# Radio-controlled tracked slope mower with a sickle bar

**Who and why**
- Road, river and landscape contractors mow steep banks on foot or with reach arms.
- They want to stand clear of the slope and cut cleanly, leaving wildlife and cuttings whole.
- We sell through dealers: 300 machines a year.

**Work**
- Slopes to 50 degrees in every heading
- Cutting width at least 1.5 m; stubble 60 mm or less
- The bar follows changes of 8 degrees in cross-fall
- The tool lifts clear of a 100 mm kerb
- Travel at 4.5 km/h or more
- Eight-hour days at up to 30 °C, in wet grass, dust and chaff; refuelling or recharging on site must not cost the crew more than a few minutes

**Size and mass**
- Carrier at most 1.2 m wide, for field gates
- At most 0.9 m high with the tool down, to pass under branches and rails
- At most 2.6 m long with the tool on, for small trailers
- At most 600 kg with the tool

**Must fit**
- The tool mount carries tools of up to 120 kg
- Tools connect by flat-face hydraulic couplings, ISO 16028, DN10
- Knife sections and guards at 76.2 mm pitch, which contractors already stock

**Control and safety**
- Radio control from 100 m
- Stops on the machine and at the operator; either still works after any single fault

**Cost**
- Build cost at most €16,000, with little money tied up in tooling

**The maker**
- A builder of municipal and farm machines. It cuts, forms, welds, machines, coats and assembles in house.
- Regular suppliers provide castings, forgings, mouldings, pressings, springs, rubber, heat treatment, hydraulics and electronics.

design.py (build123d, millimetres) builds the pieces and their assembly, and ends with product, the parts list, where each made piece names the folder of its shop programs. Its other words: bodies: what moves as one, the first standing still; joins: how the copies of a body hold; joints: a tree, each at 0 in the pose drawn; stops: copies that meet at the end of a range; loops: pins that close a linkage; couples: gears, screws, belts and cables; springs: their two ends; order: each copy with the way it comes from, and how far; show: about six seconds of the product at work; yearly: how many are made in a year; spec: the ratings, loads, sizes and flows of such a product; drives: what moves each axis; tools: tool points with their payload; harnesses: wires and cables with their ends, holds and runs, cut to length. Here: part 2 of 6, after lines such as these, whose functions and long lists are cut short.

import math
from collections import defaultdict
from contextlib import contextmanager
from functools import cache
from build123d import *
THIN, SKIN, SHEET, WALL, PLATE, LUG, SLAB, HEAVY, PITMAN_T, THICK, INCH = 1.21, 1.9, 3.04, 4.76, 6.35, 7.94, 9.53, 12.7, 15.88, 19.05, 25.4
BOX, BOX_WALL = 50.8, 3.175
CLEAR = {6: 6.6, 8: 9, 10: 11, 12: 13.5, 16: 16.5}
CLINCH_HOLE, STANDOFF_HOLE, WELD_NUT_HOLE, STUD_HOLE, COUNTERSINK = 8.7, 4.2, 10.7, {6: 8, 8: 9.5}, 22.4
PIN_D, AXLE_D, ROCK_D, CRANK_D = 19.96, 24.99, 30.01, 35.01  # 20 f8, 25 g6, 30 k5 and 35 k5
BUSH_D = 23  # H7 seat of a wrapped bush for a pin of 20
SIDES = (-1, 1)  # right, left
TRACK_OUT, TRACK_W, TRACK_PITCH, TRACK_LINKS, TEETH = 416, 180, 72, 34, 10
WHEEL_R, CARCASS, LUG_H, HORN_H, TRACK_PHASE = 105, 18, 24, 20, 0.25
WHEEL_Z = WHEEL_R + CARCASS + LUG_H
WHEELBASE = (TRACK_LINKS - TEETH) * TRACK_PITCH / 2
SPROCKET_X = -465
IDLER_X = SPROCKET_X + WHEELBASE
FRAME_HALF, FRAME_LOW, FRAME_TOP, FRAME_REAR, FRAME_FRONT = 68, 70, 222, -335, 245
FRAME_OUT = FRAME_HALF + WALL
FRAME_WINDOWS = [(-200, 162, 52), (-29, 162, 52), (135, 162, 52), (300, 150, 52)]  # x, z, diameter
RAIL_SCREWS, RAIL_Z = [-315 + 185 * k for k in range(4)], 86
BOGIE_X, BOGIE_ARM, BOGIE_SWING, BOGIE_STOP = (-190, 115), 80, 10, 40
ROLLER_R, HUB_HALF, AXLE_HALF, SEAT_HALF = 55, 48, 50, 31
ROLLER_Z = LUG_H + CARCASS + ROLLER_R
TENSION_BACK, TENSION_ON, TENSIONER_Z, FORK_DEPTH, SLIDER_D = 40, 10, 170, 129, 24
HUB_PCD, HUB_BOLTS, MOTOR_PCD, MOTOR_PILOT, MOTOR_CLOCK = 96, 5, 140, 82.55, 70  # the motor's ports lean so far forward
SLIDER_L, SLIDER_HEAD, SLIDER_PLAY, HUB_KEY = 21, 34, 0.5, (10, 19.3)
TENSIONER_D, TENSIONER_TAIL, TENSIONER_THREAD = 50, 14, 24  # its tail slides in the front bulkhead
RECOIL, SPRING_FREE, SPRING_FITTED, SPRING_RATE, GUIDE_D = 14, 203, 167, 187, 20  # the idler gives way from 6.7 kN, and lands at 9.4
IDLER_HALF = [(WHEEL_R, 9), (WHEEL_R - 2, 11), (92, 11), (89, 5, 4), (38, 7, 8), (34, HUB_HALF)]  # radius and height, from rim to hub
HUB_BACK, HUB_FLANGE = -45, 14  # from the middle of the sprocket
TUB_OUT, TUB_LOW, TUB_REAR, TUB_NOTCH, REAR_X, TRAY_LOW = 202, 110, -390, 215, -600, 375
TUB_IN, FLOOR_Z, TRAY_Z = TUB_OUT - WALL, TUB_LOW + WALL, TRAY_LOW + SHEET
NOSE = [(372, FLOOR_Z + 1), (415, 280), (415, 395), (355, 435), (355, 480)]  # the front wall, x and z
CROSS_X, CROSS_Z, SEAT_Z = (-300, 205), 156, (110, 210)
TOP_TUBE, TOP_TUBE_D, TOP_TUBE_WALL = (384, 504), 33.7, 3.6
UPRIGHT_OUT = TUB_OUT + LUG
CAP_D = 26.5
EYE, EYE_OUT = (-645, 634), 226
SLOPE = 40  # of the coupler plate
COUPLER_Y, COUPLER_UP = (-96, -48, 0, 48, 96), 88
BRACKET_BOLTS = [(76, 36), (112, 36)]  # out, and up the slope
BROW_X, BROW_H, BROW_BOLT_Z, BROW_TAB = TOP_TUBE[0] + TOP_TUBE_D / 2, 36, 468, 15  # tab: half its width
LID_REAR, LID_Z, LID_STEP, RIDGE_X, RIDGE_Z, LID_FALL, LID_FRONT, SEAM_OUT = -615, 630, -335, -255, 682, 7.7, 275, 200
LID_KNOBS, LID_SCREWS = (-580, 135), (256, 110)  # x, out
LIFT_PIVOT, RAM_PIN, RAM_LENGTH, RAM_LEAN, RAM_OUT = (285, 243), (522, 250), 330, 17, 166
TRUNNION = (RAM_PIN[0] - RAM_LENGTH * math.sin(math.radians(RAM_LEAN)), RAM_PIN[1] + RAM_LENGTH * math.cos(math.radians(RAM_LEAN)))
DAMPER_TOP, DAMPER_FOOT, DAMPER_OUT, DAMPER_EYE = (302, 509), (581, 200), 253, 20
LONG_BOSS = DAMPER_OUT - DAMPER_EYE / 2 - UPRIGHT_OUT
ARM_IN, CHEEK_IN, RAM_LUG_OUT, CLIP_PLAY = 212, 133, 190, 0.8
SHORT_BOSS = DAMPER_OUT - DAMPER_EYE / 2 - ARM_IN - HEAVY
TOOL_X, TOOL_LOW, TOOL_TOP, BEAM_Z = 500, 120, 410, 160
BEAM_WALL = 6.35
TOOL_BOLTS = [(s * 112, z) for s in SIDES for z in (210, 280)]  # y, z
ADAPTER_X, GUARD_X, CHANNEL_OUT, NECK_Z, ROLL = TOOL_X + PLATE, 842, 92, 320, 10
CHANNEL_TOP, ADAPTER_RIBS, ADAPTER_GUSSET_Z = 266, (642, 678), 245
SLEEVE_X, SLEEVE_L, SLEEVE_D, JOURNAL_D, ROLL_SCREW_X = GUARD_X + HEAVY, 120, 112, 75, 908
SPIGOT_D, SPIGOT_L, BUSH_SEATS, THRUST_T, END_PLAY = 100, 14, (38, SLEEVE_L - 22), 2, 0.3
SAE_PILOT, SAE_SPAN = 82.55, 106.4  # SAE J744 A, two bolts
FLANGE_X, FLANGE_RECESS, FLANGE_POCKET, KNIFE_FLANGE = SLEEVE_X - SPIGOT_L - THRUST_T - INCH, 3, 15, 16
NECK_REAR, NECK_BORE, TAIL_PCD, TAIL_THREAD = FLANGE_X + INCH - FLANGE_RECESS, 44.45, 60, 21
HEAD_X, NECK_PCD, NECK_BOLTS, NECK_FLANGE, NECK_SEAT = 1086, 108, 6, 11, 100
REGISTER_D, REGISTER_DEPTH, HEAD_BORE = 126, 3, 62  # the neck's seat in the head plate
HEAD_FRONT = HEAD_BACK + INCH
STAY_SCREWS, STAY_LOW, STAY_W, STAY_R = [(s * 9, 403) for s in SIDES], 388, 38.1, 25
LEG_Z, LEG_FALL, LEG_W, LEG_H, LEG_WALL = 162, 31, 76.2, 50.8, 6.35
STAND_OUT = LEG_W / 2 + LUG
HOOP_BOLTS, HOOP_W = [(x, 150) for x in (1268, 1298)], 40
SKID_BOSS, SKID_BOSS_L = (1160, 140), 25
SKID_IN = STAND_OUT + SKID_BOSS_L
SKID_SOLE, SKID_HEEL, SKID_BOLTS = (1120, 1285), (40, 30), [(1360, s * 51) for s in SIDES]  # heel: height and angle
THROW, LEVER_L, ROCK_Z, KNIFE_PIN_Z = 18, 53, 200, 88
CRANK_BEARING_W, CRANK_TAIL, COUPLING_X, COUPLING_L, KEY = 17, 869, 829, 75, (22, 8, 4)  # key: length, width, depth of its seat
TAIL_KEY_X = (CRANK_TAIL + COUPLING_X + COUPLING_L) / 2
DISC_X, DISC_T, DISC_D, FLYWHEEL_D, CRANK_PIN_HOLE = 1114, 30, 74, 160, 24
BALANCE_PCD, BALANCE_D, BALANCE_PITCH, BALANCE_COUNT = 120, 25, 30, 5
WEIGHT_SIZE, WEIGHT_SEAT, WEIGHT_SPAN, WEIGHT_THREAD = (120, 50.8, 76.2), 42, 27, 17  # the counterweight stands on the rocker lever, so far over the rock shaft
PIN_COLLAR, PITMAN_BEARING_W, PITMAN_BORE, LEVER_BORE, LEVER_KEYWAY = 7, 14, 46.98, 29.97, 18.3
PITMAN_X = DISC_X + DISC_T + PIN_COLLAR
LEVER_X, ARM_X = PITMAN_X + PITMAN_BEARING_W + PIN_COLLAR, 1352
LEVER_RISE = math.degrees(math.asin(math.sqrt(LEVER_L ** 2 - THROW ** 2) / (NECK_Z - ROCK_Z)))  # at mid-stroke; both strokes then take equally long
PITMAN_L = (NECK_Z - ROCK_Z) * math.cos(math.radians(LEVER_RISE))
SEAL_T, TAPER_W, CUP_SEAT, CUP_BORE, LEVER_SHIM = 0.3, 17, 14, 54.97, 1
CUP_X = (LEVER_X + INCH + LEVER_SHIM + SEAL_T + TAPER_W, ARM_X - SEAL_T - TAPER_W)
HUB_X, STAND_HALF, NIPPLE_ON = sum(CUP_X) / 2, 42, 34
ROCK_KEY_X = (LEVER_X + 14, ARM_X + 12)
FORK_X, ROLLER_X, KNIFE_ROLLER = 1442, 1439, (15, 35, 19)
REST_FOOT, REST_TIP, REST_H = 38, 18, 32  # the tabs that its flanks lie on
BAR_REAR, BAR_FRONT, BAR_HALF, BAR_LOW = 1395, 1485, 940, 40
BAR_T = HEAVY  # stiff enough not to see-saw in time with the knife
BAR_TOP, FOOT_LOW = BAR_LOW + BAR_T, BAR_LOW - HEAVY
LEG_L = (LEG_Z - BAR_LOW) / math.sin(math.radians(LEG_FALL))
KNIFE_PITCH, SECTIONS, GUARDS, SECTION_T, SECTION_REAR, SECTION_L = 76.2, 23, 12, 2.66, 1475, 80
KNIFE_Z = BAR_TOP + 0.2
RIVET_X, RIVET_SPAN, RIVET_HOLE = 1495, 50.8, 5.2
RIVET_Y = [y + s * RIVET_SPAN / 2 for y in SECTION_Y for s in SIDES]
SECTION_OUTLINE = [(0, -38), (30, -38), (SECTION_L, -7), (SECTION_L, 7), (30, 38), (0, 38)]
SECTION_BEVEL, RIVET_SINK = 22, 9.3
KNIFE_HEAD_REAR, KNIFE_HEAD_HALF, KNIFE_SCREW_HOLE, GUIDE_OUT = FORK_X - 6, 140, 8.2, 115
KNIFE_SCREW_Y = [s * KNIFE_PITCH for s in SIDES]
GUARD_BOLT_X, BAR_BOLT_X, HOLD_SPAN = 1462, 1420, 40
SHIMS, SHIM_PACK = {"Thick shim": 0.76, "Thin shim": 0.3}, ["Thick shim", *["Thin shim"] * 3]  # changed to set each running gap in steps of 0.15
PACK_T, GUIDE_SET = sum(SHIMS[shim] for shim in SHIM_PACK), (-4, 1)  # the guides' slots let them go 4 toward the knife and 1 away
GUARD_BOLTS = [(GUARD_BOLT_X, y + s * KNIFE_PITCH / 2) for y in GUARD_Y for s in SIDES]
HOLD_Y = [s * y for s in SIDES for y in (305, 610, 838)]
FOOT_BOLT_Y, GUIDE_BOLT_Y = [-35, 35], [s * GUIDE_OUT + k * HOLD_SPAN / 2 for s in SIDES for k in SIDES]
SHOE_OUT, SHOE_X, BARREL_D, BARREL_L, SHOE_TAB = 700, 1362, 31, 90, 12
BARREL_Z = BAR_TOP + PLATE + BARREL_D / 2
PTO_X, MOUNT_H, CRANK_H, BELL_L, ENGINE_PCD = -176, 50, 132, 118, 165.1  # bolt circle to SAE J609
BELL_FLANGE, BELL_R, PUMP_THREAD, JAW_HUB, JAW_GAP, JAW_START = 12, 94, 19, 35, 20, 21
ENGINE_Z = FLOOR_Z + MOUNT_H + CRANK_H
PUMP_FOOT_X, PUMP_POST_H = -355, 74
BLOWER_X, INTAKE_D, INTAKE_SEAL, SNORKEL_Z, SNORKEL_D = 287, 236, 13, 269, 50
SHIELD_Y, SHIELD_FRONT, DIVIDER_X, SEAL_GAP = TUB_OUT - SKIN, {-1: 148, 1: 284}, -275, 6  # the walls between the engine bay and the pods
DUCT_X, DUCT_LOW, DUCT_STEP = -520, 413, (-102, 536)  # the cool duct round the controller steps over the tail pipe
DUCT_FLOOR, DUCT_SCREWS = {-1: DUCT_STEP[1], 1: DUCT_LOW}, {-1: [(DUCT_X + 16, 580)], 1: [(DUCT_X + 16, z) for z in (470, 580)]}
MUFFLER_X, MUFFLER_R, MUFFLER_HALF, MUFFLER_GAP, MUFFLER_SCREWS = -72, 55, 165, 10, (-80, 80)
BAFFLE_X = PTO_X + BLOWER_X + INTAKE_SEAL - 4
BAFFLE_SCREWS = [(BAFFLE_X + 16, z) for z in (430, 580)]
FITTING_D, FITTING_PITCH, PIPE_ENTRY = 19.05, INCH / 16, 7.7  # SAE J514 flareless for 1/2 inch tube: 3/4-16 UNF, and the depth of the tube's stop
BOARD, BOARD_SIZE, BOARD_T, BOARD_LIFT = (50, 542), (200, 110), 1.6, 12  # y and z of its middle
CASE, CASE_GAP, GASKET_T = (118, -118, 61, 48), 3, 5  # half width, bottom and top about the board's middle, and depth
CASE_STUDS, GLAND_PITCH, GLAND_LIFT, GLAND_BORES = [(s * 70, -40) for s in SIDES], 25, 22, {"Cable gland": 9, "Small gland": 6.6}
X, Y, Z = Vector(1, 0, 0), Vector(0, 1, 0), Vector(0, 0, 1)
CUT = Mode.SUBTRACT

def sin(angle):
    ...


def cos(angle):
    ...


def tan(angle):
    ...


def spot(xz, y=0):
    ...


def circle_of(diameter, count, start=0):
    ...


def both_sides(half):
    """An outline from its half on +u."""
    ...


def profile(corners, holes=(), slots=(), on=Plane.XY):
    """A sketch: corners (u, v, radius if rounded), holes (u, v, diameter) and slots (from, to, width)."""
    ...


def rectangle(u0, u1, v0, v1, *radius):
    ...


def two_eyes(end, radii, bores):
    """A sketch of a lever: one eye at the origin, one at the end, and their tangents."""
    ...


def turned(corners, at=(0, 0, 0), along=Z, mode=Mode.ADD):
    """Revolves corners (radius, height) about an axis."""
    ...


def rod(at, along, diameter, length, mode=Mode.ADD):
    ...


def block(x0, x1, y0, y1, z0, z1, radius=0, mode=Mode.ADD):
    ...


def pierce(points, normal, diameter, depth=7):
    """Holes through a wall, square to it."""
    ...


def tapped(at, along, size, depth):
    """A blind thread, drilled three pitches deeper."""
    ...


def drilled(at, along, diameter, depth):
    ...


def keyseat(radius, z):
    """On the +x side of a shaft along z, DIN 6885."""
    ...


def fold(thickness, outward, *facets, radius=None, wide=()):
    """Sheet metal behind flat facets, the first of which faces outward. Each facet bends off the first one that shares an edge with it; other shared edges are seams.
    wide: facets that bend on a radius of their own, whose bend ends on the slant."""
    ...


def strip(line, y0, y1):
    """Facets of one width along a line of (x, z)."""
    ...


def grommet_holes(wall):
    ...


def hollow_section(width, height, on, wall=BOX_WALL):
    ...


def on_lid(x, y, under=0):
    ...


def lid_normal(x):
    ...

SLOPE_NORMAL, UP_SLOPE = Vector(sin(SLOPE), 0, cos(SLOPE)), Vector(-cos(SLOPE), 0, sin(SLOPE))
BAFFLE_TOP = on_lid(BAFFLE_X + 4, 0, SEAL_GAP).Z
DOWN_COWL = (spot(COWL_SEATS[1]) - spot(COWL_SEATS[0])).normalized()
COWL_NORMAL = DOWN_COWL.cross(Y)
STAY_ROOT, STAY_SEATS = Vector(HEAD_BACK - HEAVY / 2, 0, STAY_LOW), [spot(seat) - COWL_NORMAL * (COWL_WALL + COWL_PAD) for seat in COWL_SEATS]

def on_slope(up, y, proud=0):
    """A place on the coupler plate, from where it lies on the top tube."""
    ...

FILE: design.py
def make_controller_shield():
    (step, high), back, top, side = DUCT_STEP, REAR_X + 0.5, LID_Z - SEAL_GAP, SHIELD_Y - SKIN
    floors = {1: [(side, DUCT_LOW), (step, DUCT_LOW)], -1: [(-side, high), (step - 2, high)]}
    panel = lambda a, b, x: [(DUCT_X, *a), (DUCT_X, *b), (x, *b), (x, *a)]
    riser = [spot(p, step) for p in [(DUCT_X, DUCT_LOW), (DUCT_X - 2.7, DUCT_LOW + 1), (DUCT_X - 2.7, high + SKIN), (back, high + SKIN), (back, DUCT_LOW)]]
    relief = [(step - 2, high + 8), (step, high + 8)]
    with BuildPart() as shield:  # the fan draws outside air through it, from the battery's pod past the controller
        for s in SIDES:
            edge = [(s * side, top - 10), (s * side, DUCT_FLOOR[s] + 6)]
            front = [(DUCT_X, *p) for p in [*floors[s], *relief * (s < 0), (step, top), (s * side, top), *edge]]
            fold(SKIN, X, front, panel(*floors[s], back), panel(*edge, DUCT_X + 27), *[riser] * (s > 0))
        block(REAR_X, REAR_X + GLAND_LIFT + 13, BOARD[0] - CASE[0] + 5, BOARD[0] + CASE[0] - 5, DUCT_LOW, DUCT_LOW + SKIN, mode=CUT)  # the glands stand through here
        pierce([spot(p, s * SHIELD_Y) for s in SIDES for p in DUCT_SCREWS[s]], Y, CLEAR[6])
    return shield.part


def make_muffler_shield():
    half, end, web = MUFFLER_R + MUFFLER_GAP + THIN, MUFFLER_HALF + 10, 112
    floor = [(x, y, half) for x, y in both_sides([(half, -end), (half, -web), (half, web), (half, end)])]
    with BuildPart() as shield:  # one above the muffler and one below, with an air gap
        fold(THIN, Z, floor, *[facet for s in SIDES for facet in strip([(s * half, half), (s * half, 3)], -web, web)])
        pierce([(0, y, half) for y in MUFFLER_SCREWS], Z, CLEAR[6])
    return shield.part


def make_air_baffle():
    x, half, low, top = BAFFLE_X, TUB_IN - 2, FLOOR_Z + 2, BAFFLE_TOP
    floor, left, right = [(-120, low), (120, low)], [(SHIELD_Y, 410), (SHIELD_Y, 600)], [(-SHIELD_Y, 600), (-SHIELD_Y, 410)]
    outline = [*floor, (120, low + 6), (half, low + 6), (half, 182), (136, 182), (136, 222), (165, 270), (half, 270), (half, 410), *left, (half, 600), (half, top),
               (-half, top), (-half, 600), *right, (-half, 410), (-half, 285), (-168, 285), (-168, 188), (-half, 188), (-half, low + 6), (-120, low + 6)]
    flange = lambda a, b: [(x, *a), (x, *b), (x + 27, *b), (x + 27, *a)]
    with BuildPart() as baffle:  # blower and air cleaner draw only from the cool bay ahead of it; hoses pass in its notches
        fold(SKIN, -X, [(x, *p) for p in outline], flange(*floor), flange(*left), flange(*right))
        for y, z, diameter in [(0, ENGINE_Z, INTAKE_D), (0, ENGINE_Z + SNORKEL_Z, SNORKEL_D), *grommet_holes("Air baffle")]:
            pierce([(x, y, z)], X, diameter)
        pierce([spot(p, s * SHIELD_Y) for s in SIDES for p in BAFFLE_SCREWS], Y, CLEAR[6])
    return baffle.part


def make_pump_post():
    with BuildPart() as post:
        turned([(CLEAR[10] / 2, 0), (20, 0), (20, PUMP_POST_H - 1), (19, PUMP_POST_H), (CLEAR[10] / 2, PUMP_POST_H)])
    return post.part


def make_upright():
    outline = [(245, 195, 20), (345, 195, 20), (412, 290, 30), (436, 460, 80), (452, 565, 40), (398, 694, 44), (308, 694, 44), (260, 520, 60), (260, 330, 60)]
    holes = [(*LIFT_PIVOT, CLEAR[16]), (*TOP_TUBE, TOP_TUBE_D + 0.4)]
    with BuildPart() as upright:
        extrude(profile(outline, holes, [((362, 655), (378, 628), 38)], Plane.XZ), amount=LUG / 2, both=True)
    return upright.part


def make_lifting_eye():
    x, z = EYE
    outline = [(REAR_X - SHEET, 244), (REAR_X - SHEET, 588), (x + 26, 592), (x + 26, z + 33, 26), (x - 36, z + 33, 32), (x - 36, 585, 30), (x - 12, 500, 100), (x - 12, TRAY_LOW, 100), (x + 24, 244)]
    with BuildPart() as eye:  # runs down the rear wall as a rib, past the tray to the skirt
        extrude(profile(outline, [(x - 5, z, 38)], on=Plane.XZ), amount=LUG / 2, both=True)
    return eye.part


def make_cross_member():
    with BuildPart() as member:
        extrude(hollow_section(BOX, BOX, Plane.XZ), amount=TRACK_OUT - FRAME_OUT, both=True)
    return member.part


def make_top_tube():
    with BuildPart() as tube:
        with BuildSketch(Plane.XZ):
            Circle(TOP_TUBE_D / 2)
            Circle(TOP_TUBE_D / 2 - TOP_TUBE_WALL, mode=CUT)
        extrude(amount=UPRIGHT_OUT + 3, both=True)
    return tube.part


def make_coupler_plate():
    tail = on_lid(236, 0, SKIN)
    ridge = on_slope((tail - on_slope(0, 0)).dot(lid_normal(0)) / UP_SLOPE.dot(lid_normal(0)), 0)
    brow = on_slope(-(TOP_TUBE_D / 2 + WALL) * tan((90 - SLOPE) / 2), 0)
    tab = both_sides([(BROW_TAB, BROW_BOLT_Z - BROW_TAB, 12), (BROW_TAB, brow.Z - BROW_H)])
    with BuildPart() as plate:
        fold(WALL, Z, *strip([(p.X, p.Z) for p in (tail, ridge, brow, brow - Z * BROW_H)], -131, 131))
        extrude(profile(tab, [(0, BROW_BOLT_Z, CLEAR[6])], on=Plane.YZ.offset(BROW_X)), amount=WALL)
        pierce([on_slope(COUPLER_UP, y) for y in COUPLER_Y], SLOPE_NORMAL, FITTING_D + 0.35)
        pierce([on_slope(up, s * out) for s in SIDES for out, up in BRACKET_BOLTS], SLOPE_NORMAL, CLEAR[10])
        pierce([on_lid(LID_SCREWS[0], s * LID_SCREWS[1]) for s in SIDES], lid_normal(0), CLINCH_HOLE)
    return plate.part


def make_brow_post():
    length = BROW_X - NOSE[-1][0]
    with BuildPart() as post:  # ties the front wall's upper edge to the coupler plate
        turned([(0, 0), (7.5, 0), (7.5, length - 0.5), (7, length), (0, length)])
        tapped((0, 0, length), -Z, 6, 12)
    return post.part


def make_trunnion_pad():
    with BuildPart() as pad:
        turned([(10.1, 0), (21, 0), (21, 9), (20, 10), (11, 10), (10.1, 9)])
    return pad.part


def make_trunnion_bracket(side):
    out, centre = side * (RAM_OUT - 26), spot(TRUNNION) - on_slope(0, 0)
    up, proud = centre.dot(UP_SLOPE), centre.dot(SLOPE_NORMAL)
    heel = [on_slope(u, out, PLATE) for u in (-4, 54)]
    ear = [(54, 24), (up + 20, proud + 16), (up + 6, proud + 24), (up - 12, proud + 21), (up - 23, proud + 7), (up - 22, proud - 10), (-4, 24)]
    with BuildPart() as bracket:
        fold(PLATE, SLOPE_NORMAL, [on_slope(-4, out - side * PLATE, PLATE), on_slope(54, out - side * PLATE, PLATE), on_slope(54, side * 58, PLATE), on_slope(8, side * 58, PLATE)],
             [p - Y * side * PLATE for p in (*heel, *[on_slope(u, out, h) for u, h in ear])], radius=11)
        pierce([on_slope(u, side * y) for y, u in BRACKET_BOLTS], SLOPE_NORMAL, CLEAR[10])
        pierce([spot(TRUNNION, out)], Y, 20.3)
    return bracket.part


def make_right_trunnion_bracket():
    return make_trunnion_bracket(-1)


def make_left_trunnion_bracket():
    return make_trunnion_bracket(1)


def make_boss(length, diameter=28):
    with BuildPart() as boss:  # tapped M12
        turned([(6, 0), (diameter / 2, 0), (diameter / 2, length - 1), (diameter / 2 - 1, length), (6, length)])
    return boss.part


def make_long_boss():
    return make_boss(LONG_BOSS)


def make_short_boss():
    return make_boss(SHORT_BOSS)


def make_skid_boss():
    return make_boss(SKID_BOSS_L)


# ---------------------------------------------------------------- running gear

def make_track_frame(side):
    leg = [(FRAME_REAR, FRAME_TOP), (FRAME_FRONT, FRAME_TOP), (FRAME_FRONT, 204), (335, 190), (438, 180), (455, 163), (455, 128), (375, FRAME_LOW), (-380, FRAME_LOW), (-380, 175), (FRAME_REAR, 204)]
    with BuildPart() as frame:
        fold(WALL, Z, *strip(leg[:2], -FRAME_OUT, FRAME_OUT), *[[spot(p, s * FRAME_OUT) for p in leg] for s in SIDES])
        with BuildSketch(Plane.XZ):
            for x, z, diameter in FRAME_WINDOWS:
                with Locations((x, z)):
                    Circle(diameter / 2)
            with Locations((IDLER_X + (TENSION_ON - TENSION_BACK) / 2, WHEEL_Z)):
                SlotCenterToCenter(TENSION_BACK + TENSION_ON, SLIDER_D + 0.4)
        extrude(amount=FRAME_OUT, both=True, mode=CUT)
        pierce([(x, side * FRAME_OUT, ROLLER_Z) for x in BOGIE_X], Y, 20)
        pierce([(x, -side * FRAME_OUT, ROLLER_Z) for x in BOGIE_X], Y, 16)
        pierce([(x, side * FRAME_OUT, RAIL_Z) for x in RAIL_SCREWS], Y, WELD_NUT_HOLE)
    return frame.part


def make_right_track_frame():
    return make_track_frame(-1)


def make_left_track_frame():
    return make_track_frame(1)


def make_track_rail():
    outline = [(-385, 130, 6), (-120, 114, 300), (392, 114, 14), (396, 64, 8), (130, 62, 300), (-120, 62, 300), (-385, 74, 14)]
    with BuildPart() as rail:
        extrude(profile(outline, [(x, RAIL_Z, CLEAR[8]) for x in RAIL_SCREWS], on=Plane.XZ), amount=PLATE / 2, both=True)
    return rail.part


def make_bulkhead():
    half, top = FRAME_HALF - 0.2, FRAME_TOP - WALL
    with BuildPart() as bulkhead:  # stops a bogie and guides the tensioner
        extrude(profile(both_sides([(half, ROLLER_Z + BOGIE_STOP), (half, top - 8), (half - 8, top)]), [(0, TENSIONER_Z, TENSIONER_D + 0.5)], on=Plane.YZ), amount=LUG / 2, both=True)
    return bulkhead.part


def make_spring_seat():
    half, top, r = FRAME_HALF - 0.2, FRAME_TOP - WALL, TENSIONER_D / 2 + 1
    outline = both_sides([(r, TENSIONER_Z - r, 10), (r, TENSIONER_Z - 10, 3), (half, TENSIONER_Z - 10), (half, top - 8), (half - 8, top)])
    with BuildPart() as seat:
        extrude(profile(outline, [(0, TENSIONER_Z, GUIDE_D + 0.5)], on=Plane.YZ), amount=-HEAVY)
    return seat.part


def make_recoil_rod():
    nose, tail = SPRING_FITTED + TENSIONER_THREAD - 2, SPRING_FITTED - SPRING_FREE - HEAVY - 15
    with BuildPart() as guide:  # z = 0 is the spring's seat; the nut draws the spring up to its preload and lands on a shoulder
        turned([(0, tail), (6.5, tail), (8, tail + 1.5), (8, -HEAVY), (GUIDE_D / 2, -HEAVY), (GUIDE_D / 2, RECOIL), (12.3, RECOIL), (12.3, SPRING_FITTED),
                (8, SPRING_FITTED), (8, nose - 1.5), (6.5, nose), (0, nose)])
    return guide.part


def make_member_seat(outline, member, window, holes=(), slots=()):
    """Takes the end of a cross member, and carries its moment along the track frame to a bulkhead"""
    with BuildPart() as plate:
        with BuildSketch(Plane.XZ):
            add(profile(outline, [window, *holes], slots))
            with Locations((member, CROSS_Z)):
                RectangleRounded(BOX + 0.3, BOX + 0.3, 2 * BOX_WALL, mode=CUT)
        extrude(amount=HEAVY / 2, both=True)
    return plate.part


def make_motor_plate():
    x, front = SPROCKET_X, BOGIE_X[0] + 30
    outline = [(x - 84, WHEEL_Z - 82, 60), (x + 70, WHEEL_Z - 82, 60), (front, SEAT_Z[0], 10), (front, SEAT_Z[1], 10), (FRAME_REAR, SEAT_Z[1]), (x + 60, WHEEL_Z + 82, 60), (x - 84, WHEEL_Z + 82, 60)]
    bolts = [(x + u, WHEEL_Z + v, CLEAR[12]) for u, v in circle_of(MOTOR_PCD, 4, 45 - MOTOR_CLOCK)]
    return make_member_seat(outline, CROSS_X[0], FRAME_WINDOWS[0], [(x, WHEEL_Z, MOTOR_PILOT + 0.35), *bolts])


def make_frame_doubler():
    rear, (low, top) = BOGIE_X[1] - 25, SEAT_Z
    nose = [(420, low, 10), (449, 131, 10), (449, 160, 10), (435, 174, 10), (335, 184), (FRAME_FRONT + 20, 195, 10)]  # it takes the idler's side thrust
    slot = (IDLER_X - TENSION_BACK, WHEEL_Z), (IDLER_X + TENSION_ON, WHEEL_Z), SLIDER_HEAD + 2
    return make_member_seat([(rear, top, 10), (rear, low, 10), *nose, (FRAME_FRONT - 5, top, 10)], CROSS_X[1], FRAME_WINDOWS[2], slots=[slot])


def make_sprocket():
    with BuildPart() as sprocket:
        with BuildSketch():
            Circle(WHEEL_R)
            with PolarLocations(0, TEETH):
                add(profile([(100, -16), (122, -7, 4), (122, 7, 4), (100, 16)]))
            Circle(30.15, mode=CUT)
            with PolarLocations(HUB_PCD / 2, HUB_BOLTS):
                Circle(CLEAR[12] / 2, mode=CUT)
            with PolarLocations(72, HUB_BOLTS, 180 / HUB_BOLTS):
                Circle(19, mode=CUT)
        extrude(amount=THICK / 2, both=True)
    return sprocket.part


def make_sprocket_hub():
    seat = -THICK / 2
    with BuildPart() as hub:  # bore 32 with a 10 keyway, DIN 6885
        turned([(17, HUB_BACK), (29, HUB_BACK), (30, HUB_BACK + 1), (30, seat - HUB_FLANGE), (59, seat - HUB_FLANGE), (60, seat - HUB_FLANGE + 1), (60, seat - 1), (59, seat), (30, seat), (30, 8), (29, 9), (17, 9), (16.01, 8), (16.01, HUB_BACK + 1)])
        pierce([(*p, seat) for p in circle_of(HUB_PCD, HUB_BOLTS)], Z, 12, 15)
        block(0, HUB_KEY[1], -HUB_KEY[0] / 2, HUB_KEY[0] / 2, HUB_BACK, 9, mode=CUT)
    return hub.part


def bearing_bore(half):
    """Seats 52 M7 for two 6205 bearings, from +z to -z."""
    end = [(27, half), (25.993, half - 1), (25.993, SEAT_HALF), (23, SEAT_HALF)]
    return [*end, *[(r, -z) for r, z in reversed(end)]]


def make_roller():
    end = [(31, 30), (ROLLER_R - 2, 30), (ROLLER_R, 32), (ROLLER_R, HUB_HALF - 2), (ROLLER_R - 2, HUB_HALF)]
    with BuildPart() as roller:  # two treads that straddle the track's horns
        turned([*[(r, -z) for r, z in reversed(end)], *end, *bearing_bore(HUB_HALF)])
    return roller.part


def make_idler():
    with BuildPart() as idler:
        turned([*[(p[0], -p[1], *p[2:]) for p in reversed(IDLER_HALF)], *IDLER_HALF, *bearing_bore(HUB_HALF)])
    return idler.part


def make_wheel_axle():
    with BuildPart() as axle:
        turned([(0, -AXLE_HALF), (11.5, -AXLE_HALF), (AXLE_D / 2, 2 - AXLE_HALF), (AXLE_D / 2, AXLE_HALF - 4), (15.5, AXLE_HALF - 4), (15.5, AXLE_HALF - 0.5), (15, AXLE_HALF), (0, AXLE_HALF)])
        for s in SIDES:
            tapped((0, 0, s * AXLE_HALF), Z * -s, 10, 22)
    return axle.part


def make_axle_spacer():
    with BuildPart() as spacer:
        turned([(12.6, 0), (15.5, 0), (15.5, 3.5), (15, 4), (12.6, 4)])
    return spacer.part


def make_distance_tube():
    with BuildPart() as tube:  # between the inner rings
        turned(rectangle(12.7, 15.5, -SEAT_HALF, SEAT_HALF))
    return tube.part


def make_bogie_plate():
    flank = lambda height: (LUG / 2 * cos(BOGIE_SWING) + height * sin(BOGIE_SWING), height * cos(BOGIE_SWING) - LUG / 2 * sin(BOGIE_SWING))
    half = [(30, -27, 30), (BOGIE_ARM + 19, -17, 15), (BOGIE_ARM + 19, 17, 15), (40, 28, 12), (30, flank(52)[1], 5), flank(52), (*flank(34), 3)]
    with BuildPart() as plate:  # its two ears meet the bulkhead
        extrude(profile(both_sides(half), [(0, 0, 37.3), *[(s * BOGIE_ARM, 0, 10.3) for s in SIDES]], on=Plane.XZ), amount=PLATE / 2, both=True)
    return plate.part


def make_bogie_boss(bore=BUSH_D):
    half = FRAME_HALF - 0.5
    end = [(18.5, half - 1), (17.5, half), (BUSH_D / 2 + 0.5, half), (bore / 2, half - 1 - BUSH_D + bore)]
    with BuildPart() as boss:  # reamed after welding
        turned([*end, *[(r, -z) for r, z in reversed(end)]])
    return boss.part


def make_bogie_pin():
    with BuildPart() as pin:  # shut in between the frame's inner leg and the rail
        turned([(0, -FRAME_OUT), (7, -FRAME_OUT), (7.98, 1 - FRAME_OUT), (7.98, -FRAME_HALF), (PIN_D / 2, -FRAME_HALF), (PIN_D / 2, FRAME_OUT - 1), (9, FRAME_OUT), (0, FRAME_OUT)])
    return pin.part


def make_fork_cheek():
    back, top = HEAVY - FORK_DEPTH, TENSIONER_Z - WHEEL_Z + 22
    with BuildPart() as cheek:
        extrude(profile([(back, 0), (back, top), (-80, top, 40), (22, 22, 18), (22, -22, 18), (-20, -22, 40), (-80, 0, 40)], [(0, 0, 10.3)], on=Plane.XZ), amount=PLATE / 2, both=True)
    return cheek.part


def make_fork_back():
    out = AXLE_HALF + PLATE + 4
    with BuildPart() as back:
        extrude(profile(rectangle(-out, out, -24, 24, 3), [(0, 0, CLEAR[12])], on=Plane.YZ), amount=HEAVY)
    return back.part


def make_idler_slider():
    neck, r = FRAME_OUT + SLIDER_PLAY - AXLE_HALF - PLATE, SLIDER_HEAD / 2
    with BuildPart() as slider:
        turned([(5.25, 0), (SLIDER_D / 2 - 0.5, 0), (SLIDER_D / 2, 0.5), (SLIDER_D / 2, neck), (r, neck), (r, SLIDER_L - 1), (r - 1, SLIDER_L), (5.25, SLIDER_L)])
    return slider.part


def make_slider_collar():
    with BuildPart() as collar:  # the track frame's leg runs between it and the slider's head
        turned(rectangle(SLIDER_D / 2 + 0.2, SLIDER_HEAD / 2, 0, FRAME_HALF - SLIDER_PLAY - AXLE_HALF - PLATE))
        chamfer(collar.edges().filter_by(GeomType.CIRCLE), 0.5)
    return collar.part

def along_track(link):
    """A place on the track's inner face, so many links on from the top of the sprocket: x along it, z outward."""
    straight, turn = WHEELBASE / TRACK_PITCH, TEETH / 2
    back, link = divmod((link + TRACK_PHASE) % TRACK_LINKS, straight + turn)
    x = min(link, straight) * TRACK_PITCH
    return Pos(WHEELBASE - x if back else x, 0, 0) * Rot(0, 180 * back + 180 * max(link - straight, 0) / turn, 0) * Pos(0, 0, WHEEL_R)


def make_track():
    edge = TRACK_W / 2
    pad = lambda z, half, y0, y1, skew: Wire.make_polygon([(skew - half, y0, z), (skew + half, y0, z), (half - skew, y1, z), (-half - skew, y1, z)])
    lugs = {s: Solid.make_loft([pad(CARCASS - 5, 24, s * 6, s * (edge - 0.5), 7), pad(CARCASS + LUG_H, 10, s * 14, s * (edge - 3), 7)], True) for s in SIDES}
    horns = {s: Solid.make_loft([pad(1, 14, s * 12.5, s * 27, 0), pad(-HORN_H, 7, s * 16, s * 24, 0)], True) for s in SIDES}
    window = Solid.make_box(40, 23, CARCASS + 6, Plane((-20, -11.5, -5)))
    with BuildPart() as track:
        with BuildSketch(Plane.XZ):
            with Locations((WHEELBASE / 2, 0)):
                SlotCenterToCenter(WHEELBASE, 2 * (WHEEL_R + CARCASS))
                SlotCenterToCenter(WHEELBASE, 2 * WHEEL_R, mode=CUT)
        extrude(amount=edge, both=True)
        add([along_track(k + 0.5 + s / 4) * lugs[s] for k in range(TRACK_LINKS) for s in SIDES] + [along_track(k + 0.5) * horns[s] for k in range(TRACK_LINKS) for s in SIDES])
        add([along_track(k) * window for k in range(TRACK_LINKS)], mode=CUT)
    return track.part


# ---------------------------------------------------------------- lift

def make_lift_arm():
    outline = [(245, 283, 38), (245, 203, 38), (440, 124, 20), (520, 124, 20), (622, 190, 20), (590, 226, 20), (440, 226, 80), (320, 283, 60)]
    with BuildPart() as arm:
        extrude(profile(outline, [(*LIFT_PIVOT, BUSH_D), (*DAMPER_FOOT, CLEAR[12])], on=Plane.XZ), amount=HEAVY / 2, both=True)
    return arm.part


def make_lift_beam():
    with BuildPart() as beam:
        extrude(hollow_section(BOX, BOX, Plane.XZ, BEAM_WALL), amount=ARM_IN, both=True)
    return beam.part


def make_lift_cheek():
    low = BEAM_Z + BOX / 2
    outline = [(455, low - 2), (458, low), (TOOL_X, low), (TOOL_X, TOOL_LOW), (514, TOOL_LOW), (514, 195, 20), (548, 230, 20), (548, 270, 20), (512, 305, 20), (512, TOOL_TOP, 6), (466, TOOL_TOP, 4)]
    with BuildPart() as cheek:
        extrude(profile(outline, [(*RAM_PIN, 20.3)], on=Plane.XZ), amount=LUG / 2, both=True)
    return cheek.part


def make_ram_lug():
    (x, z), low = RAM_PIN, BEAM_Z + BOX / 2
    outline = [(460, low), (TOOL_X, low), (TOOL_X, 145), (514, 145), (x + 24, z - 20, 30), (x + 24, z + 24, 23), (x - 18, z + 24, 23)]
    with BuildPart() as lug:
        extrude(profile(outline, [(x, z, 20)], on=Plane.XZ), amount=LUG / 2, both=True)
    return lug.part


def make_tool_plate():
    with BuildPart() as plate:
        fold(PLATE, X, *strip([(ADAPTER_X, TOOL_LOW), (ADAPTER_X, TOOL_TOP), (466, TOOL_TOP)], -CHEEK_IN, CHEEK_IN))
        pierce([(ADAPTER_X, *p) for p in TOOL_BOLTS], X, CLEAR[12])
    return plate.part


def make_ram_pin():
    grip, r = RAM_LUG_OUT - CHEEK_IN + CLIP_PLAY, PIN_D / 2
    with BuildPart() as pin:  # groove to DIN 471; the head is recessed for a cap
        turned([(0, -grip - 5), (9, -grip - 5), (r, -grip - 4), (r, -grip - 1.3), (9.5, -grip - 1.3), (9.5, -grip), (r, -grip), (r, -LUG - 1), (10.025, -LUG), (10.025, 0), (18, 0), (18, 9), (17, 10), (CAP_D / 2, 10), (CAP_D / 2, 4), (0, 4)])
    return pin.part


# ---------------------------------------------------------------- tool adapter

def make_adapter_plate():
    with BuildPart() as plate:
        extrude(profile(both_sides([(131, 150, 14), (131, 228, 10), (124, 238, 10), (124, 260, 10), (131, 270, 10), (131, 300, 14)]), [(*p, CLEAR[12]) for p in TOOL_BOLTS], on=Plane.YZ), amount=SLAB)
    return plate.part


def make_adapter_channel():
    back = ADAPTER_X + SLAB
    leg = [(back, CHANNEL_TOP), (GUARD_X, CHANNEL_TOP), (GUARD_X, 158), (660, 158), (625, 185), (back, 195)]
    with BuildPart() as channel:
        fold(WALL, Z, *strip(leg[:2], -CHANNEL_OUT, CHANNEL_OUT), *[[spot(p, s * CHANNEL_OUT) for p in leg] for s in SIDES])
    return channel.part


def make_adapter_rib():
    out, top, low = CHANNEL_OUT + 18, CHANNEL_TOP + 16, 186
    outline = [(out, low, 6), (out, top, 14), (72, top, 6), (56, CHANNEL_TOP), (CHANNEL_OUT, CHANNEL_TOP, 6), (CHANNEL_OUT, low)]
    with BuildPart() as rib:
        extrude(profile(outline, on=Plane.YZ), amount=SLAB / 2, both=True)
    return rib.part


def make_adapter_gusset():
    back = ADAPTER_X + SLAB
    with BuildPart() as gusset:
        extrude(profile([(back, CHANNEL_OUT), (back + 80, CHANNEL_OUT), (back + 42, 124, 50), (back, 124)]), amount=PLATE / 2, both=True)
    return gusset.part


def make_guard_plate():
    with BuildPart() as plate:
        extrude(profile(both_sides([(139, 152, 12), (139, 345, 50), (50, 432, 50)]), [(0, NECK_Z, SPIGOT_D + 0.4)], on=Plane.YZ), amount=HEAVY)
    return plate.part


def make_roll_stop():
    outline = [(GUARD_X, 215), (GUARD_X, NECK_Z), (FLANGE_X - 8, NECK_Z, 6), (GUARD_X - 70, 250, 10), (GUARD_X - 70, 215, 6)]
    with BuildPart() as rib:  # braces the guard plate; an ear of the motor flange lands flat on its top
        extrude(profile(outline, on=Plane.XZ), amount=SLAB / 2, both=True)
    return rib.part


def make_roll_sleeve():
    rear, front = BUSH_SEATS
    with BuildPart() as sleeve:
        turned([(41, -SPIGOT_L), (SPIGOT_D / 2 - 1, -SPIGOT_L), (SPIGOT_D / 2, 1 - SPIGOT_L), (SPIGOT_D / 2, 0), (SLEEVE_D / 2, 0), (SLEEVE_D / 2, SLEEVE_L - 2), (SLEEVE_D / 2 - 2, SLEEVE_L),
                (41, SLEEVE_L), (40, SLEEVE_L - 1), (40, front), (38.1, front), (38.1, rear), (40, rear), (40, 1 - SPIGOT_L)])
        rod((0, 0, ROLL_SCREW_X - SLEEVE_X), -Y, 16, SLEEVE_D, CUT)
    return sleeve.part


# ---------------------------------------------------------------- cutter head

TAIL_PINS, TAIL_SCREWS = circle_of(TAIL_PCD, 2), [p for k, p in enumerate(circle_of(TAIL_PCD, 8)) if k % 4]
NECK_SCREWS = [(v, NECK_Z + u) for u, v in circle_of(NECK_PCD, NECK_BOLTS, 30)]
BALANCE_HOLES = circle_of(BALANCE_PCD, 360 // BALANCE_PITCH, BALANCE_PITCH * (1 - BALANCE_COUNT) / 2)[:BALANCE_COUNT]


def make_neck():
    rear, shoulder, journal, bore = NECK_REAR - HEAD_X, SLEEVE_X + SLEEVE_L + THRUST_T + END_PLAY - HEAD_X, JOURNAL_D / 2 - 0.02, NECK_BORE / 2
    rim = REGISTER_D / 2 - 0.08
    with BuildPart() as neck:  # z = 0 is its front face; seat 72 H7 for two 6207 bearings
        turned([(bore, rear), (journal - 0.5, rear), (journal, rear + 0.5), (journal, shoulder), (44, shoulder), (44, -NECK_FLANGE - 3), (47, -NECK_FLANGE), (rim, -NECK_FLANGE), (rim, -1), (rim - 1, 0),
                (37, 0), (36, -1), (36, -NECK_SEAT), (30, -NECK_SEAT), (30, -NECK_SEAT - 4), (bore, -NECK_SEAT - 4)])
        pierce([(*p, -NECK_FLANGE / 2) for p in circle_of(NECK_PCD, NECK_BOLTS, 30)], Z, CLEAR[8])
        for p in TAIL_SCREWS:
            tapped((*p, rear), Z, 8, TAIL_THREAD)
        for p in TAIL_PINS:
            drilled((*p, rear), Z, 8, TAIL_THREAD)
    return neck.part


def make_motor_flange():
    outline = both_sides([(20, -51, 30), (68, -16, 10), (68, 68 * tan(ROLL), 4), (107, 107 * tan(ROLL), 2), (107, 40, 6), (30, 54, 40)])
    with BuildPart() as flange:  # centres the motor on the neck, and keeps the neck in its sleeve
        extrude(profile(outline, [(0, 0, NECK_BORE), *[(*p, 12) for p in circle_of(SAE_SPAN, 2)], *[(v, u, CLEAR[8]) for u, v in TAIL_SCREWS], *[(v, u, 8) for u, v in TAIL_PINS]]), amount=INCH)
        rod((0, 0, 0), Z, SAE_PILOT + 0.03, FLANGE_POCKET, CUT)
        rod((0, 0, INCH), -Z, JOURNAL_D, FLANGE_RECESS, CUT)
    return flange.part


def make_crankshaft():
    tail, shoulder, disc, clip, r = CRANK_TAIL - HEAD_X, COUPLING_X + COUPLING_L - HEAD_X, DISC_X - HEAD_X, -NECK_SEAT, CRANK_D / 2
    face, rim = disc + DISC_T, DISC_D / 2 + 0.03
    with BuildPart() as crank:  # z = 0 is the front bearing's shoulder, the throw lies on +x
        turned([(0, tail), (11.5, tail), (12.5, tail + 1), (12.5, shoulder), (16, shoulder), (16, clip - 9), (r, clip - 5), (r, clip - 1.6), (16.5, clip - 1.6), (16.5, clip), (r, clip), (r, 0),
                (22, 0), (22, disc - 3), (25, disc), (rim, disc), (rim, face - 1), (rim - 1, face), (0, face)])
        drilled((THROW, 0, face), -Z, 19.5, CRANK_PIN_HOLE + 19.5 / 2 / tan(59))
        rod((THROW, 0, face), -Z, 20, CRANK_PIN_HOLE - 0.4, CUT)
        keyseat(12.5, TAIL_KEY_X - HEAD_X)
    return crank.part


def make_flywheel():
    bore, rim = DISC_D / 2, FLYWHEEL_D / 2
    with BuildPart() as wheel:  # shrunk on the crank; its holes are clocked so that its heavy side swings against the knife
        turned([(bore + 1, 0), (rim - 1, 0), (rim, 1), (rim, DISC_T - 1), (rim - 1, DISC_T), (bore + 1, DISC_T), (bore, DISC_T - 1), (bore, 1)])
        for p in BALANCE_HOLES:
            rod((*p, 0), Z, BALANCE_D, DISC_T, CUT)
    return wheel.part


def pitman_journal():
    """Seat 20 k5 for a 6204 bearing, with a groove to DIN 471."""
    clip = PIN_COLLAR + PITMAN_BEARING_W
    return [(10.005, PIN_COLLAR), (10.005, clip), (9.5, clip), (9.5, clip + 1.3), (10.005, clip + 1.3), (10.005, clip + 3), (9.3, clip + 4), (0, clip + 4)]


def make_crank_pin():
    with BuildPart() as pin:
        turned([(0, -23), (9.3, -23), (10.025, -21.5), (10.025, 0), (13.5, 0), (13.5, PIN_COLLAR), *pitman_journal()])
    return pin.part


def make_wrist_pin():
    with BuildPart() as pin:
        turned([(0, -INCH - 6), (13.5, -INCH - 6), (14, -INCH - 5.5), (14, -INCH), (12.52, -INCH), (12.52, PIN_COLLAR - 1), (12.1, PIN_COLLAR), *pitman_journal()])
    return pin.part


def make_pitman():
    with BuildPart() as pitman:
        extrude(two_eyes(X * PITMAN_L, (31, 31), (PITMAN_BORE, PITMAN_BORE)), amount=PITMAN_T)
        rod(X * PITMAN_L / 2, Z, 40, PITMAN_T, CUT)
    return pitman.part


def make_crank_spacer():
    length = NECK_SEAT - 2 * CRANK_BEARING_W
    with BuildPart() as spacer:
        turned([(17.6, 0), (21.5, 0), (21.5, length - 0.5), (21, length), (17.6, length)])
    return spacer.part


def make_bearing_spacer():
    length = NECK_SEAT - 2 * CRANK_BEARING_W
    with BuildPart() as spacer:  # between the outer rings
        turned([(31.75, 0), (35.4, 0), (35.9, 0.5), (35.9, length - 0.5), (35.4, length), (31.75, length)])
    return spacer.part


def make_head_plate():
    outline = both_sides([(STAND_OUT + 9, leg_under(HEAD_FRONT) - 9, 8), (REGISTER_D / 2 + 7, 250, 60), (REGISTER_D / 2 + 7, 364, 40), (28, STAY_LOW + 30, 6)])
    holes = [(0, NECK_Z, HEAD_BORE), *[(*p, 8) for p in NECK_SCREWS + STAY_SCREWS]]
    with BuildPart() as plate:  # origin on the crank axis, z forward; its register is cut after welding, and the rocker hub bored from it
        extrude(profile(outline, holes, on=Plane((0, -NECK_Z, 0))), amount=INCH)
        rod((0, 0, 0), Z, REGISTER_D, REGISTER_DEPTH, CUT)
    return plate.part


def make_leg():
    with BuildPart() as leg:  # lies along x; one end meets the head plate, the other the foot
        extrude(hollow_section(LEG_W, LEG_H, Plane.YZ.offset(-50), LEG_WALL), amount=LEG_L + 100)
        split(bisect_by=Plane((0, 0, 0), z_dir=(cos(LEG_FALL), 0, sin(LEG_FALL))))
        split(bisect_by=Plane((LEG_L, 0, 0), z_dir=(-sin(LEG_FALL), 0, cos(LEG_FALL))))
    return leg.part


def make_foot():
    outline = [(x, y, r) for y, x, r in both_sides([(STAND_OUT + 9, 1256, 10), (68, 1325, 60), (150, 1396, 12), (150, 1442, 6)])]
    bolts = SKID_BOLTS + [(BAR_BOLT_X, y) for y in FOOT_BOLT_Y + GUIDE_BOLT_Y]
    with BuildPart() as foot:
        extrude(profile(outline, [(1318, 0, 14), *[(*p, CLEAR[10]) for p in bolts]]), amount=HEAVY)
    return foot.part


def stay_path():
    """Straight, radius, angle and end of the cowl stay's centre line."""
    end, angle = STAY_SEATS[0] - COWL_NORMAL * HEAVY / 2 + DOWN_COWL * 20, Z.get_angle(DOWN_COWL)
    run, setback = (end - STAY_ROOT).X / DOWN_COWL.X, STAY_R * tan(angle / 2)
    return (end - DOWN_COWL * run).Z - STAY_LOW - setback, STAY_R, angle, run - setback


def make_cowl_stay():
    straight, radius, angle, end = stay_path()
    with BuildPart() as stay:  # carries the cowl's upper screw
        with BuildLine(Plane.XZ):
            leg = Line((STAY_ROOT.X, STAY_LOW), (STAY_ROOT.X, STAY_LOW + straight))
            bend = JernArc(leg @ 1, leg % 1, radius, -angle)
            Line(bend @ 1, bend @ 1 + bend % 1 * end)
        with BuildSketch(Plane(STAY_ROOT)):
            Rectangle(HEAVY, STAY_W)
        sweep()
        pierce([(STAY_ROOT.X, *p) for p in STAY_SCREWS], X, CLEAR[8])
        pierce(STAY_SEATS[:1], COWL_NORMAL, 8, HEAVY + 1)
    return stay.part


def make_cowl_hoop():
    out, (rear, z), (front, _) = STAND_OUT + WALL, *HOOP_BOLTS
    top, low = (STAY_SEATS[1] + DOWN_COWL * s * HOOP_W / 2 for s in SIDES)
    nose = [(p.X, p.Z) for p in (top, low, low - COWL_NORMAL * 30)]
    leg = [*nose, (ARM_X + 36, ROCK_Z - 24), (ARM_X - 8, ROCK_Z - 24), (front + 16, z - 16), (rear - 16, z - 16), (rear - 16, z + 16), (ARM_X - 26, ROCK_Z + 12), (ARM_X + 32, ROCK_Z + 12)]
    with BuildPart() as hoop:  # reaches round the rocker arm and carries the cowl's lower screw
        fold(WALL, COWL_NORMAL, *strip(nose[:2], -out, out), *[[spot(p, s * out) for p in leg] for s in SIDES])
        pierce(STAY_SEATS[1:], COWL_NORMAL, WELD_NUT_HOLE)
        pierce([spot(p, s * out) for p in HOOP_BOLTS for s in SIDES], Y, CLEAR[8])
    return hoop.part


def make_cowl_rest():
    with BuildPart() as rest:  # keeps the cowl's flank off the knife drive when the crop presses on it
        extrude(profile([(0, 0, 3), (REST_FOOT, 0), (REST_FOOT, 6), (REST_TIP, REST_H, 3), (0, REST_H, 3)]), amount=WALL / 2, both=True)
    return rest.part


def make_centre_skid():
    out, (heel, toe), (rise, angle) = SKID_IN + 2 * WALL, SKID_SOLE, SKID_HEEL
    tail, nose, under_foot = (heel - rise / tan(angle), rise), out - 12, FOOT_LOW - WALL
    side = [(heel, 0), (toe - 25, 0), (toe - 33, rise + 4), (tail[0], rise + 4), tail]
    with BuildPart() as skid:  # the heel rides up in reverse; the sole reaches behind the tool's centre of mass, so that it stands when taken off
        fold(WALL, -Z, [(u, y, 0) for y, u in both_sides([(out, heel), (out, toe - 25), (nose, toe - 25), (nose, toe)])], *strip([(heel, 0), tail], -out, out),
             *strip([(toe, 0), (toe + 42, under_foot), (toe + 92, under_foot)], -nose, nose), *[[spot(p, s * out) for p in side] for s in SIDES])
        pierce([(*p, under_foot) for p in SKID_BOLTS], Z, CLEAR[10])
    return skid.part


def make_skid_ear():
    x, z = SKID_BOSS
    outline = [(x + 38, 14), (x + 90, 14), (x + 90, 40, 20), (x + 14, z + 20, 18), (x - 28, z + 20, 18)]
    with BuildPart() as ear:
        extrude(profile(outline, [(x, z, CLEAR[12])], on=Plane.XZ), amount=WALL / 2, both=True)
    return ear.part


def leg_top(x):
    return LEG_Z + LEG_H / 2 / cos(LEG_FALL) - (x - HEAD_FRONT) * tan(LEG_FALL)


def leg_under(x):
    return leg_top(x) - LEG_H / cos(LEG_FALL)


def make_stand_side():
    rear, front = (HUB_X + s * STAND_HALF for s in SIDES)
    top, saddle, heel, toe = NECK_Z - FLYWHEEL_D / 2, ROCK_Z - 34, HEAD_FRONT + (leg_under(HEAD_FRONT) - BAR_LOW) / tan(LEG_FALL), front + 26
    outline = [(HEAD_FRONT, leg_under(HEAD_FRONT)), (HEAD_FRONT, top), (HEAD_FRONT + 8, top, 4), (PITMAN_X - 12, saddle, 16), (rear - 24, saddle, 16), (rear, ROCK_Z + 3), (front, ROCK_Z + 3),
               (front, BAR_LOW + 28, 16), (toe, BAR_LOW + 10, 4), (toe, BAR_LOW), (heel, BAR_LOW)]
    with BuildPart() as side:  # gussets the leg from head plate to foot, and with the two ends makes a closed box under the rocker hub; the pitman swings in its saddle
        extrude(profile(outline, [(*p, 8) for p in HOOP_BOLTS], on=Plane.XZ), amount=LUG / 2, both=True)
    return side.part


def make_stand_end(x):
    with BuildPart() as end:
        extrude(profile(rectangle(-LEG_W / 2, LEG_W / 2, leg_top(x), ROCK_Z - 18), [(0, ROCK_Z, LEG_W)], on=Plane.YZ.offset(x)), amount=WALL)
    return end.part


def make_stand_back():
    return make_stand_end(HUB_X - STAND_HALF)


def make_stand_front():
    return make_stand_end(HUB_X + STAND_HALF - WALL)


def make_rocker_hub(bore=CUP_BORE):
    face, mouth = CUP_X[1] - HUB_X + CUP_SEAT, CUP_BORE / 2 + 1
    end = [(LEG_W / 2, STAND_HALF + 5), (34, STAND_HALF + 12), (34, face - 1), (33, face), (mouth, face), (bore / 2, face - mouth + bore / 2)]
    with BuildPart() as hub:  # bored through to 55 N7 after welding, for two 32006 bearings
        turned([*end, *[(r, -z) for r, z in reversed(end)]])
        rod((0, 0, NIPPLE_ON), X, 6, LEG_W, CUT)
    return hub.part


def make_cup_spacer():
    half, land = CUP_X[1] - HUB_X, CUP_BORE / 2 + 0.025
    end = [(land - 1, half - 18), (land, half - 18), (land, half - 1), (land - 0.5, half), (NECK_BORE / 2, half)]
    with BuildPart() as spacer:  # pressed into the hub, to a gauge from the head plate's register: the shoulder of both cups; grease runs round its waist
        turned([*end, *[(r, -z) for r, z in reversed(end)]])
        rod((0, 0, 0), X, 6, CUP_BORE, CUT)
    return spacer.part


def make_rock_shaft():
    tail, r = LEVER_X + 1 - ARM_X, ROCK_D / 2
    with BuildPart() as shaft:  # z = 0 is the back of the arm
        turned([(0, tail), (r - 0.7, tail), (r, tail + 1), (r, INCH), (18.5, INCH), (18.5, INCH + 5.5), (18, INCH + 6), (0, INCH + 6)])
        tapped((0, 0, tail), Z, 12, 25)
        for x in ROCK_KEY_X:
            keyseat(r, x - ARM_X)
    return shaft.part


def make_rocker_spacer():
    half = CUP_X[1] - HUB_X
    with BuildPart() as spacer:  # between the cones, faced to leave them no play
        turned([(15.875, -half), (18.5, -half), (18.5, half - 0.3), (18.2, half), (15.875, half)])
    return spacer.part


LEVER_EYE, ARM_EYE = (X.rotate(Axis.Z, 90 + LEVER_RISE) * LEVER_L, 25), (X * (ROCK_Z - KNIFE_PIN_Z), 20)  # place and bore


def make_keyed_lever(end, bore, radius):
    with BuildPart() as lever:  # shrunk on the rock shaft, 0.04 tight
        extrude(two_eyes(end, (28, radius), (LEVER_BORE, bore)), amount=INCH)
        block(0, LEVER_KEYWAY, -KEY[1] / 2, KEY[1] / 2, 0, INCH, mode=CUT)
    return lever.part


def make_rocker_lever(stock=0):
    seat, half = WEIGHT_SEAT + stock, WEIGHT_SIZE[1] / 2
    with BuildPart() as lever:  # its milled seat carries the counterweight
        add(make_keyed_lever(*LEVER_EYE, 23))
        extrude(profile([(0, -half), (-seat, -half), (-seat, half), (-WEIGHT_SEAT, half + 3), (-WEIGHT_SEAT, half + 9), (-20, half), (-20, -16)]), amount=INCH)
        for s in SIDES:
            tapped((-seat, s * WEIGHT_SPAN / 2, INCH / 2), X, 10, WEIGHT_THREAD)
    return lever.part


def make_counterweight():
    length, width, height = WEIGHT_SIZE
    with BuildPart() as weight:  # swings against the knife; with the flywheel it balances half of the shake
        block(-INCH / 2, length - INCH / 2, -width / 2, width / 2, -height / 2, height / 2)
        pierce([(0, s * WEIGHT_SPAN / 2, 0) for s in SIDES], Z, CLEAR[10], height)
    return weight.part


def make_rocker_arm():
    return make_keyed_lever(*ARM_EYE, 20)


def make_knife_pin():
    seat, r = ROLLER_X - ARM_X - INCH, KNIFE_ROLLER[0] / 2 - 0.005
    clip = seat + KNIFE_ROLLER[2]
    with BuildPart() as pin:  # z = 0 seats on the arm, with M16 behind it; groove to DIN 471
        turned([(0, -48), (6.5, -48), (8, -46.5), (8, -21), (9.5, -21), (10.015, -20), (10.015, 0), (17, 0), (17, 14), (11, seat), (r, seat), (r, clip), (7.15, clip), (7.15, clip + 1.1),
                (r, clip + 1.1), (r, clip + 2.5), (7, clip + 3), (0, clip + 3)])
    return pin.part


# ---------------------------------------------------------------- cutter bar

def make_bar():
    bolts = [*FOOT_BOLT_Y, *GUIDE_BOLT_Y, *[y + s * HOLD_SPAN / 2 for y in (*HOLD_Y, -SHOE_OUT, SHOE_OUT) for s in SIDES]]
    with BuildPart() as bar:
        extrude(profile(rectangle(BAR_REAR, BAR_FRONT, -BAR_HALF, BAR_HALF, 10), [(BAR_BOLT_X, y, CLEAR[10]) for y in bolts]), amount=BAR_T)
        with Locations(*[(*p, BAR_T) for p in GUARD_BOLTS]):
            CounterSinkHole(CLEAR[10] / 2, COUNTERSINK / 2, counter_sink_angle=90)
    return bar.part


def make_knife_strip():
    half = SECTIONS * KNIFE_PITCH / 2
    with BuildPart() as back:
        extrude(profile(rectangle(-9.7, 9.7, -half, half, 3), [(0, y, RIVET_HOLE) for y in RIVET_Y] + [(0, y, 8) for y in KNIFE_SCREW_Y]), amount=PLATE)
    return back.part


def make_knife_section():
    with BuildPart() as section:
        extrude(profile(SECTION_OUTLINE, [(RIVET_X - SECTION_REAR, 0, KNIFE_SCREW_HOLE)]), amount=SECTION_T)
        with Locations((RIVET_X - SECTION_REAR, 0, SECTION_T)), GridLocations(0, RIVET_SPAN, 1, 2):
            CounterSinkHole(RIVET_HOLE / 2, RIVET_SINK / 2, counter_sink_angle=90)
        for a, b in (SECTION_OUTLINE[1:3], SECTION_OUTLINE[3:5]):  # ground bevels
            outward = (Vector(b) - Vector(a)).normalized().cross(Z)
            split(bisect_by=Plane(a, z_dir=outward * sin(SECTION_BEVEL) + Z * cos(SECTION_BEVEL)), keep=Keep.BOTTOM)
    return section.part


def make_knife_head():
    outline = [(x, y, 5) for y, x in both_sides([(KNIFE_HEAD_HALF, KNIFE_HEAD_REAR), (KNIFE_HEAD_HALF, 1480), (92, 1510)])]
    with BuildPart() as head:  # with its two screws out it stays in its guides, and the knife draws out sideways from under it
        extrude(profile(outline, [(RIVET_X, y, KNIFE_SCREW_HOLE) for y in KNIFE_SCREW_Y]), amount=PLATE)
    return head.part


def make_knife_fork():
    low, jaw = KNIFE_Z + SECTION_T + PLATE, KNIFE_ROLLER[1] / 2 + 0.1
    with BuildPart() as fork:
        extrude(profile(both_sides([(35, low), (31, KNIFE_PIN_Z + 18, 5), (jaw, KNIFE_PIN_Z + 18, 2), (jaw, KNIFE_PIN_Z - 19, 12)]), on=Plane.YZ), amount=HEAVY)
    return fork.part


def make_bar_plate(front, thickness, slotted=False):
    rows = [s * HOLD_SPAN / 2 for s in SIDES]
    bolts = {"slots": [(*[(x, y) for x in GUIDE_SET], CLEAR[10]) for y in rows]} if slotted else {"holes": [(0, y, CLEAR[10]) for y in rows]}
    with BuildPart() as plate:
        extrude(profile(rectangle(-20, front - BAR_BOLT_X, -38, 38, 5), **bolts), amount=thickness)
    return plate.part


def make_wear_plate():
    return make_bar_plate(SECTION_REAR - 0.3, PLATE, slotted=True)


def make_head_guide():
    return make_bar_plate(KNIFE_HEAD_REAR - 0.3, LUG, slotted=True)


def make_head_keeper():
    return make_bar_plate(SECTION_REAR - 5, PLATE)  # shimmed to 0.4 over the knife head


def make_thick_shim():
    return make_bar_plate(KNIFE_HEAD_REAR - 2, SHIMS["Thick shim"])


def make_thin_shim():
    return make_bar_plate(KNIFE_HEAD_REAR - 2, SHIMS["Thin shim"])


def make_hold_down():
    knee, drop = 82, BAR_TOP + PLATE + PACK_T - KNIFE_Z - SECTION_T - 0.4  # the hardened nose is shimmed to 0.4 over the sections
    with BuildPart() as clip:
        fold(WALL, -Z, [(x, y, 0) for y, x in both_sides([(32, -20), (38, -14), (38, 20), (24, 55), (24, knee)])], *strip([(knee, 0), (knee + 24, -drop)], -24, 24), radius=10)
        pierce([(0, s * HOLD_SPAN / 2, 0) for s in SIDES], Z, CLEAR[10])
    return clip.part


def make_shoe_mount():
    x, half = SHOE_X - BAR_BOLT_X, BARREL_L / 2 - 0.5
    with BuildPart() as mount:
        extrude(profile(rectangle(x - 16, 20, -half, half, 6), [(0, s * HOLD_SPAN / 2, CLEAR[10]) for s in SIDES]), amount=PLATE)
        block(x - SHOE_TAB / 2, x + SHOE_TAB / 2, -half - 5, half + 5, 0, PLATE)  # a tab keys the shoe
    return mount.part


def make_shoe_barrel():
    r = BARREL_D / 2
    with BuildPart() as barrel:
        turned([(0, 0), (r - 1, 0), (r, 1), (r, BARREL_L - 1), (r - 1, BARREL_L), (0, BARREL_L)])
        tapped((0, 0, BARREL_L), -Z, 12, 24)
    return barrel.part


def make_shoe(side):
    sole = [(-22, 0), (28, 0)]
    ear = [*sole, (28, 30), (20, BARREL_Z + 8), (9, BARREL_Z + 19), (-9, BARREL_Z + 19), (-20, BARREL_Z + 8), (-22, 30)]
    y0, y1 = side * 14, side * 76
    with BuildPart() as shoe:  # z = 0 is the ground, y = 0 the end of its barrel
        fold(WALL, -Z, [(-22, 0, 0), (28, 0, 0), (28, y0, 0), (90, y0, 0), (90, y1, 0), (-30, y1, 0), (-30, y0, 0), (-22, y0, 0)], [spot(p) for p in ear],
             *strip([(90, 0), (150, 18)], y0, y1), *strip([(-30, 0), (-46, 44), (-76, 50)], y0, y1))
        pierce([(0, 0, BARREL_Z)], Y, CLEAR[12])
        with Locations((0, 0, BAR_TOP + PLATE / 2)):
            Box(SHOE_TAB + 0.5, 3 * WALL, PLATE + 0.6, mode=CUT)
    return shoe.part


def make_right_shoe():
    return make_shoe(-1)


def make_left_shoe():
    return make_shoe(1)


# ---------------------------------------------------------------- tanks, housings and straps

def make_bell_housing():
    with BuildPart() as bell:  # pump face to SAE J744 A: pilot 82.55, two bolts at 106.4
        turned([(56, 0), (BELL_R - 1, 0), (BELL_R, 1), (BELL_R, BELL_FLANGE - 1), (BELL_R - 1, BELL_FLANGE), (64, BELL_FLANGE), (64, BELL_L - 1), (63, BELL_L), (42.3, BELL_L), (41.3, BELL_L - 1), (41.3, BELL_L - 30), (55.03, BELL_L - 30), (55.03, 1)])
        pierce([(*p, 6) for p in circle_of(ENGINE_PCD, 4, 45)], Z, CLEAR[10])
        for s in SIDES:
            tapped((0, s * SAE_SPAN / 2, BELL_L), -Z, 10, PUMP_THREAD)
    return bell.part
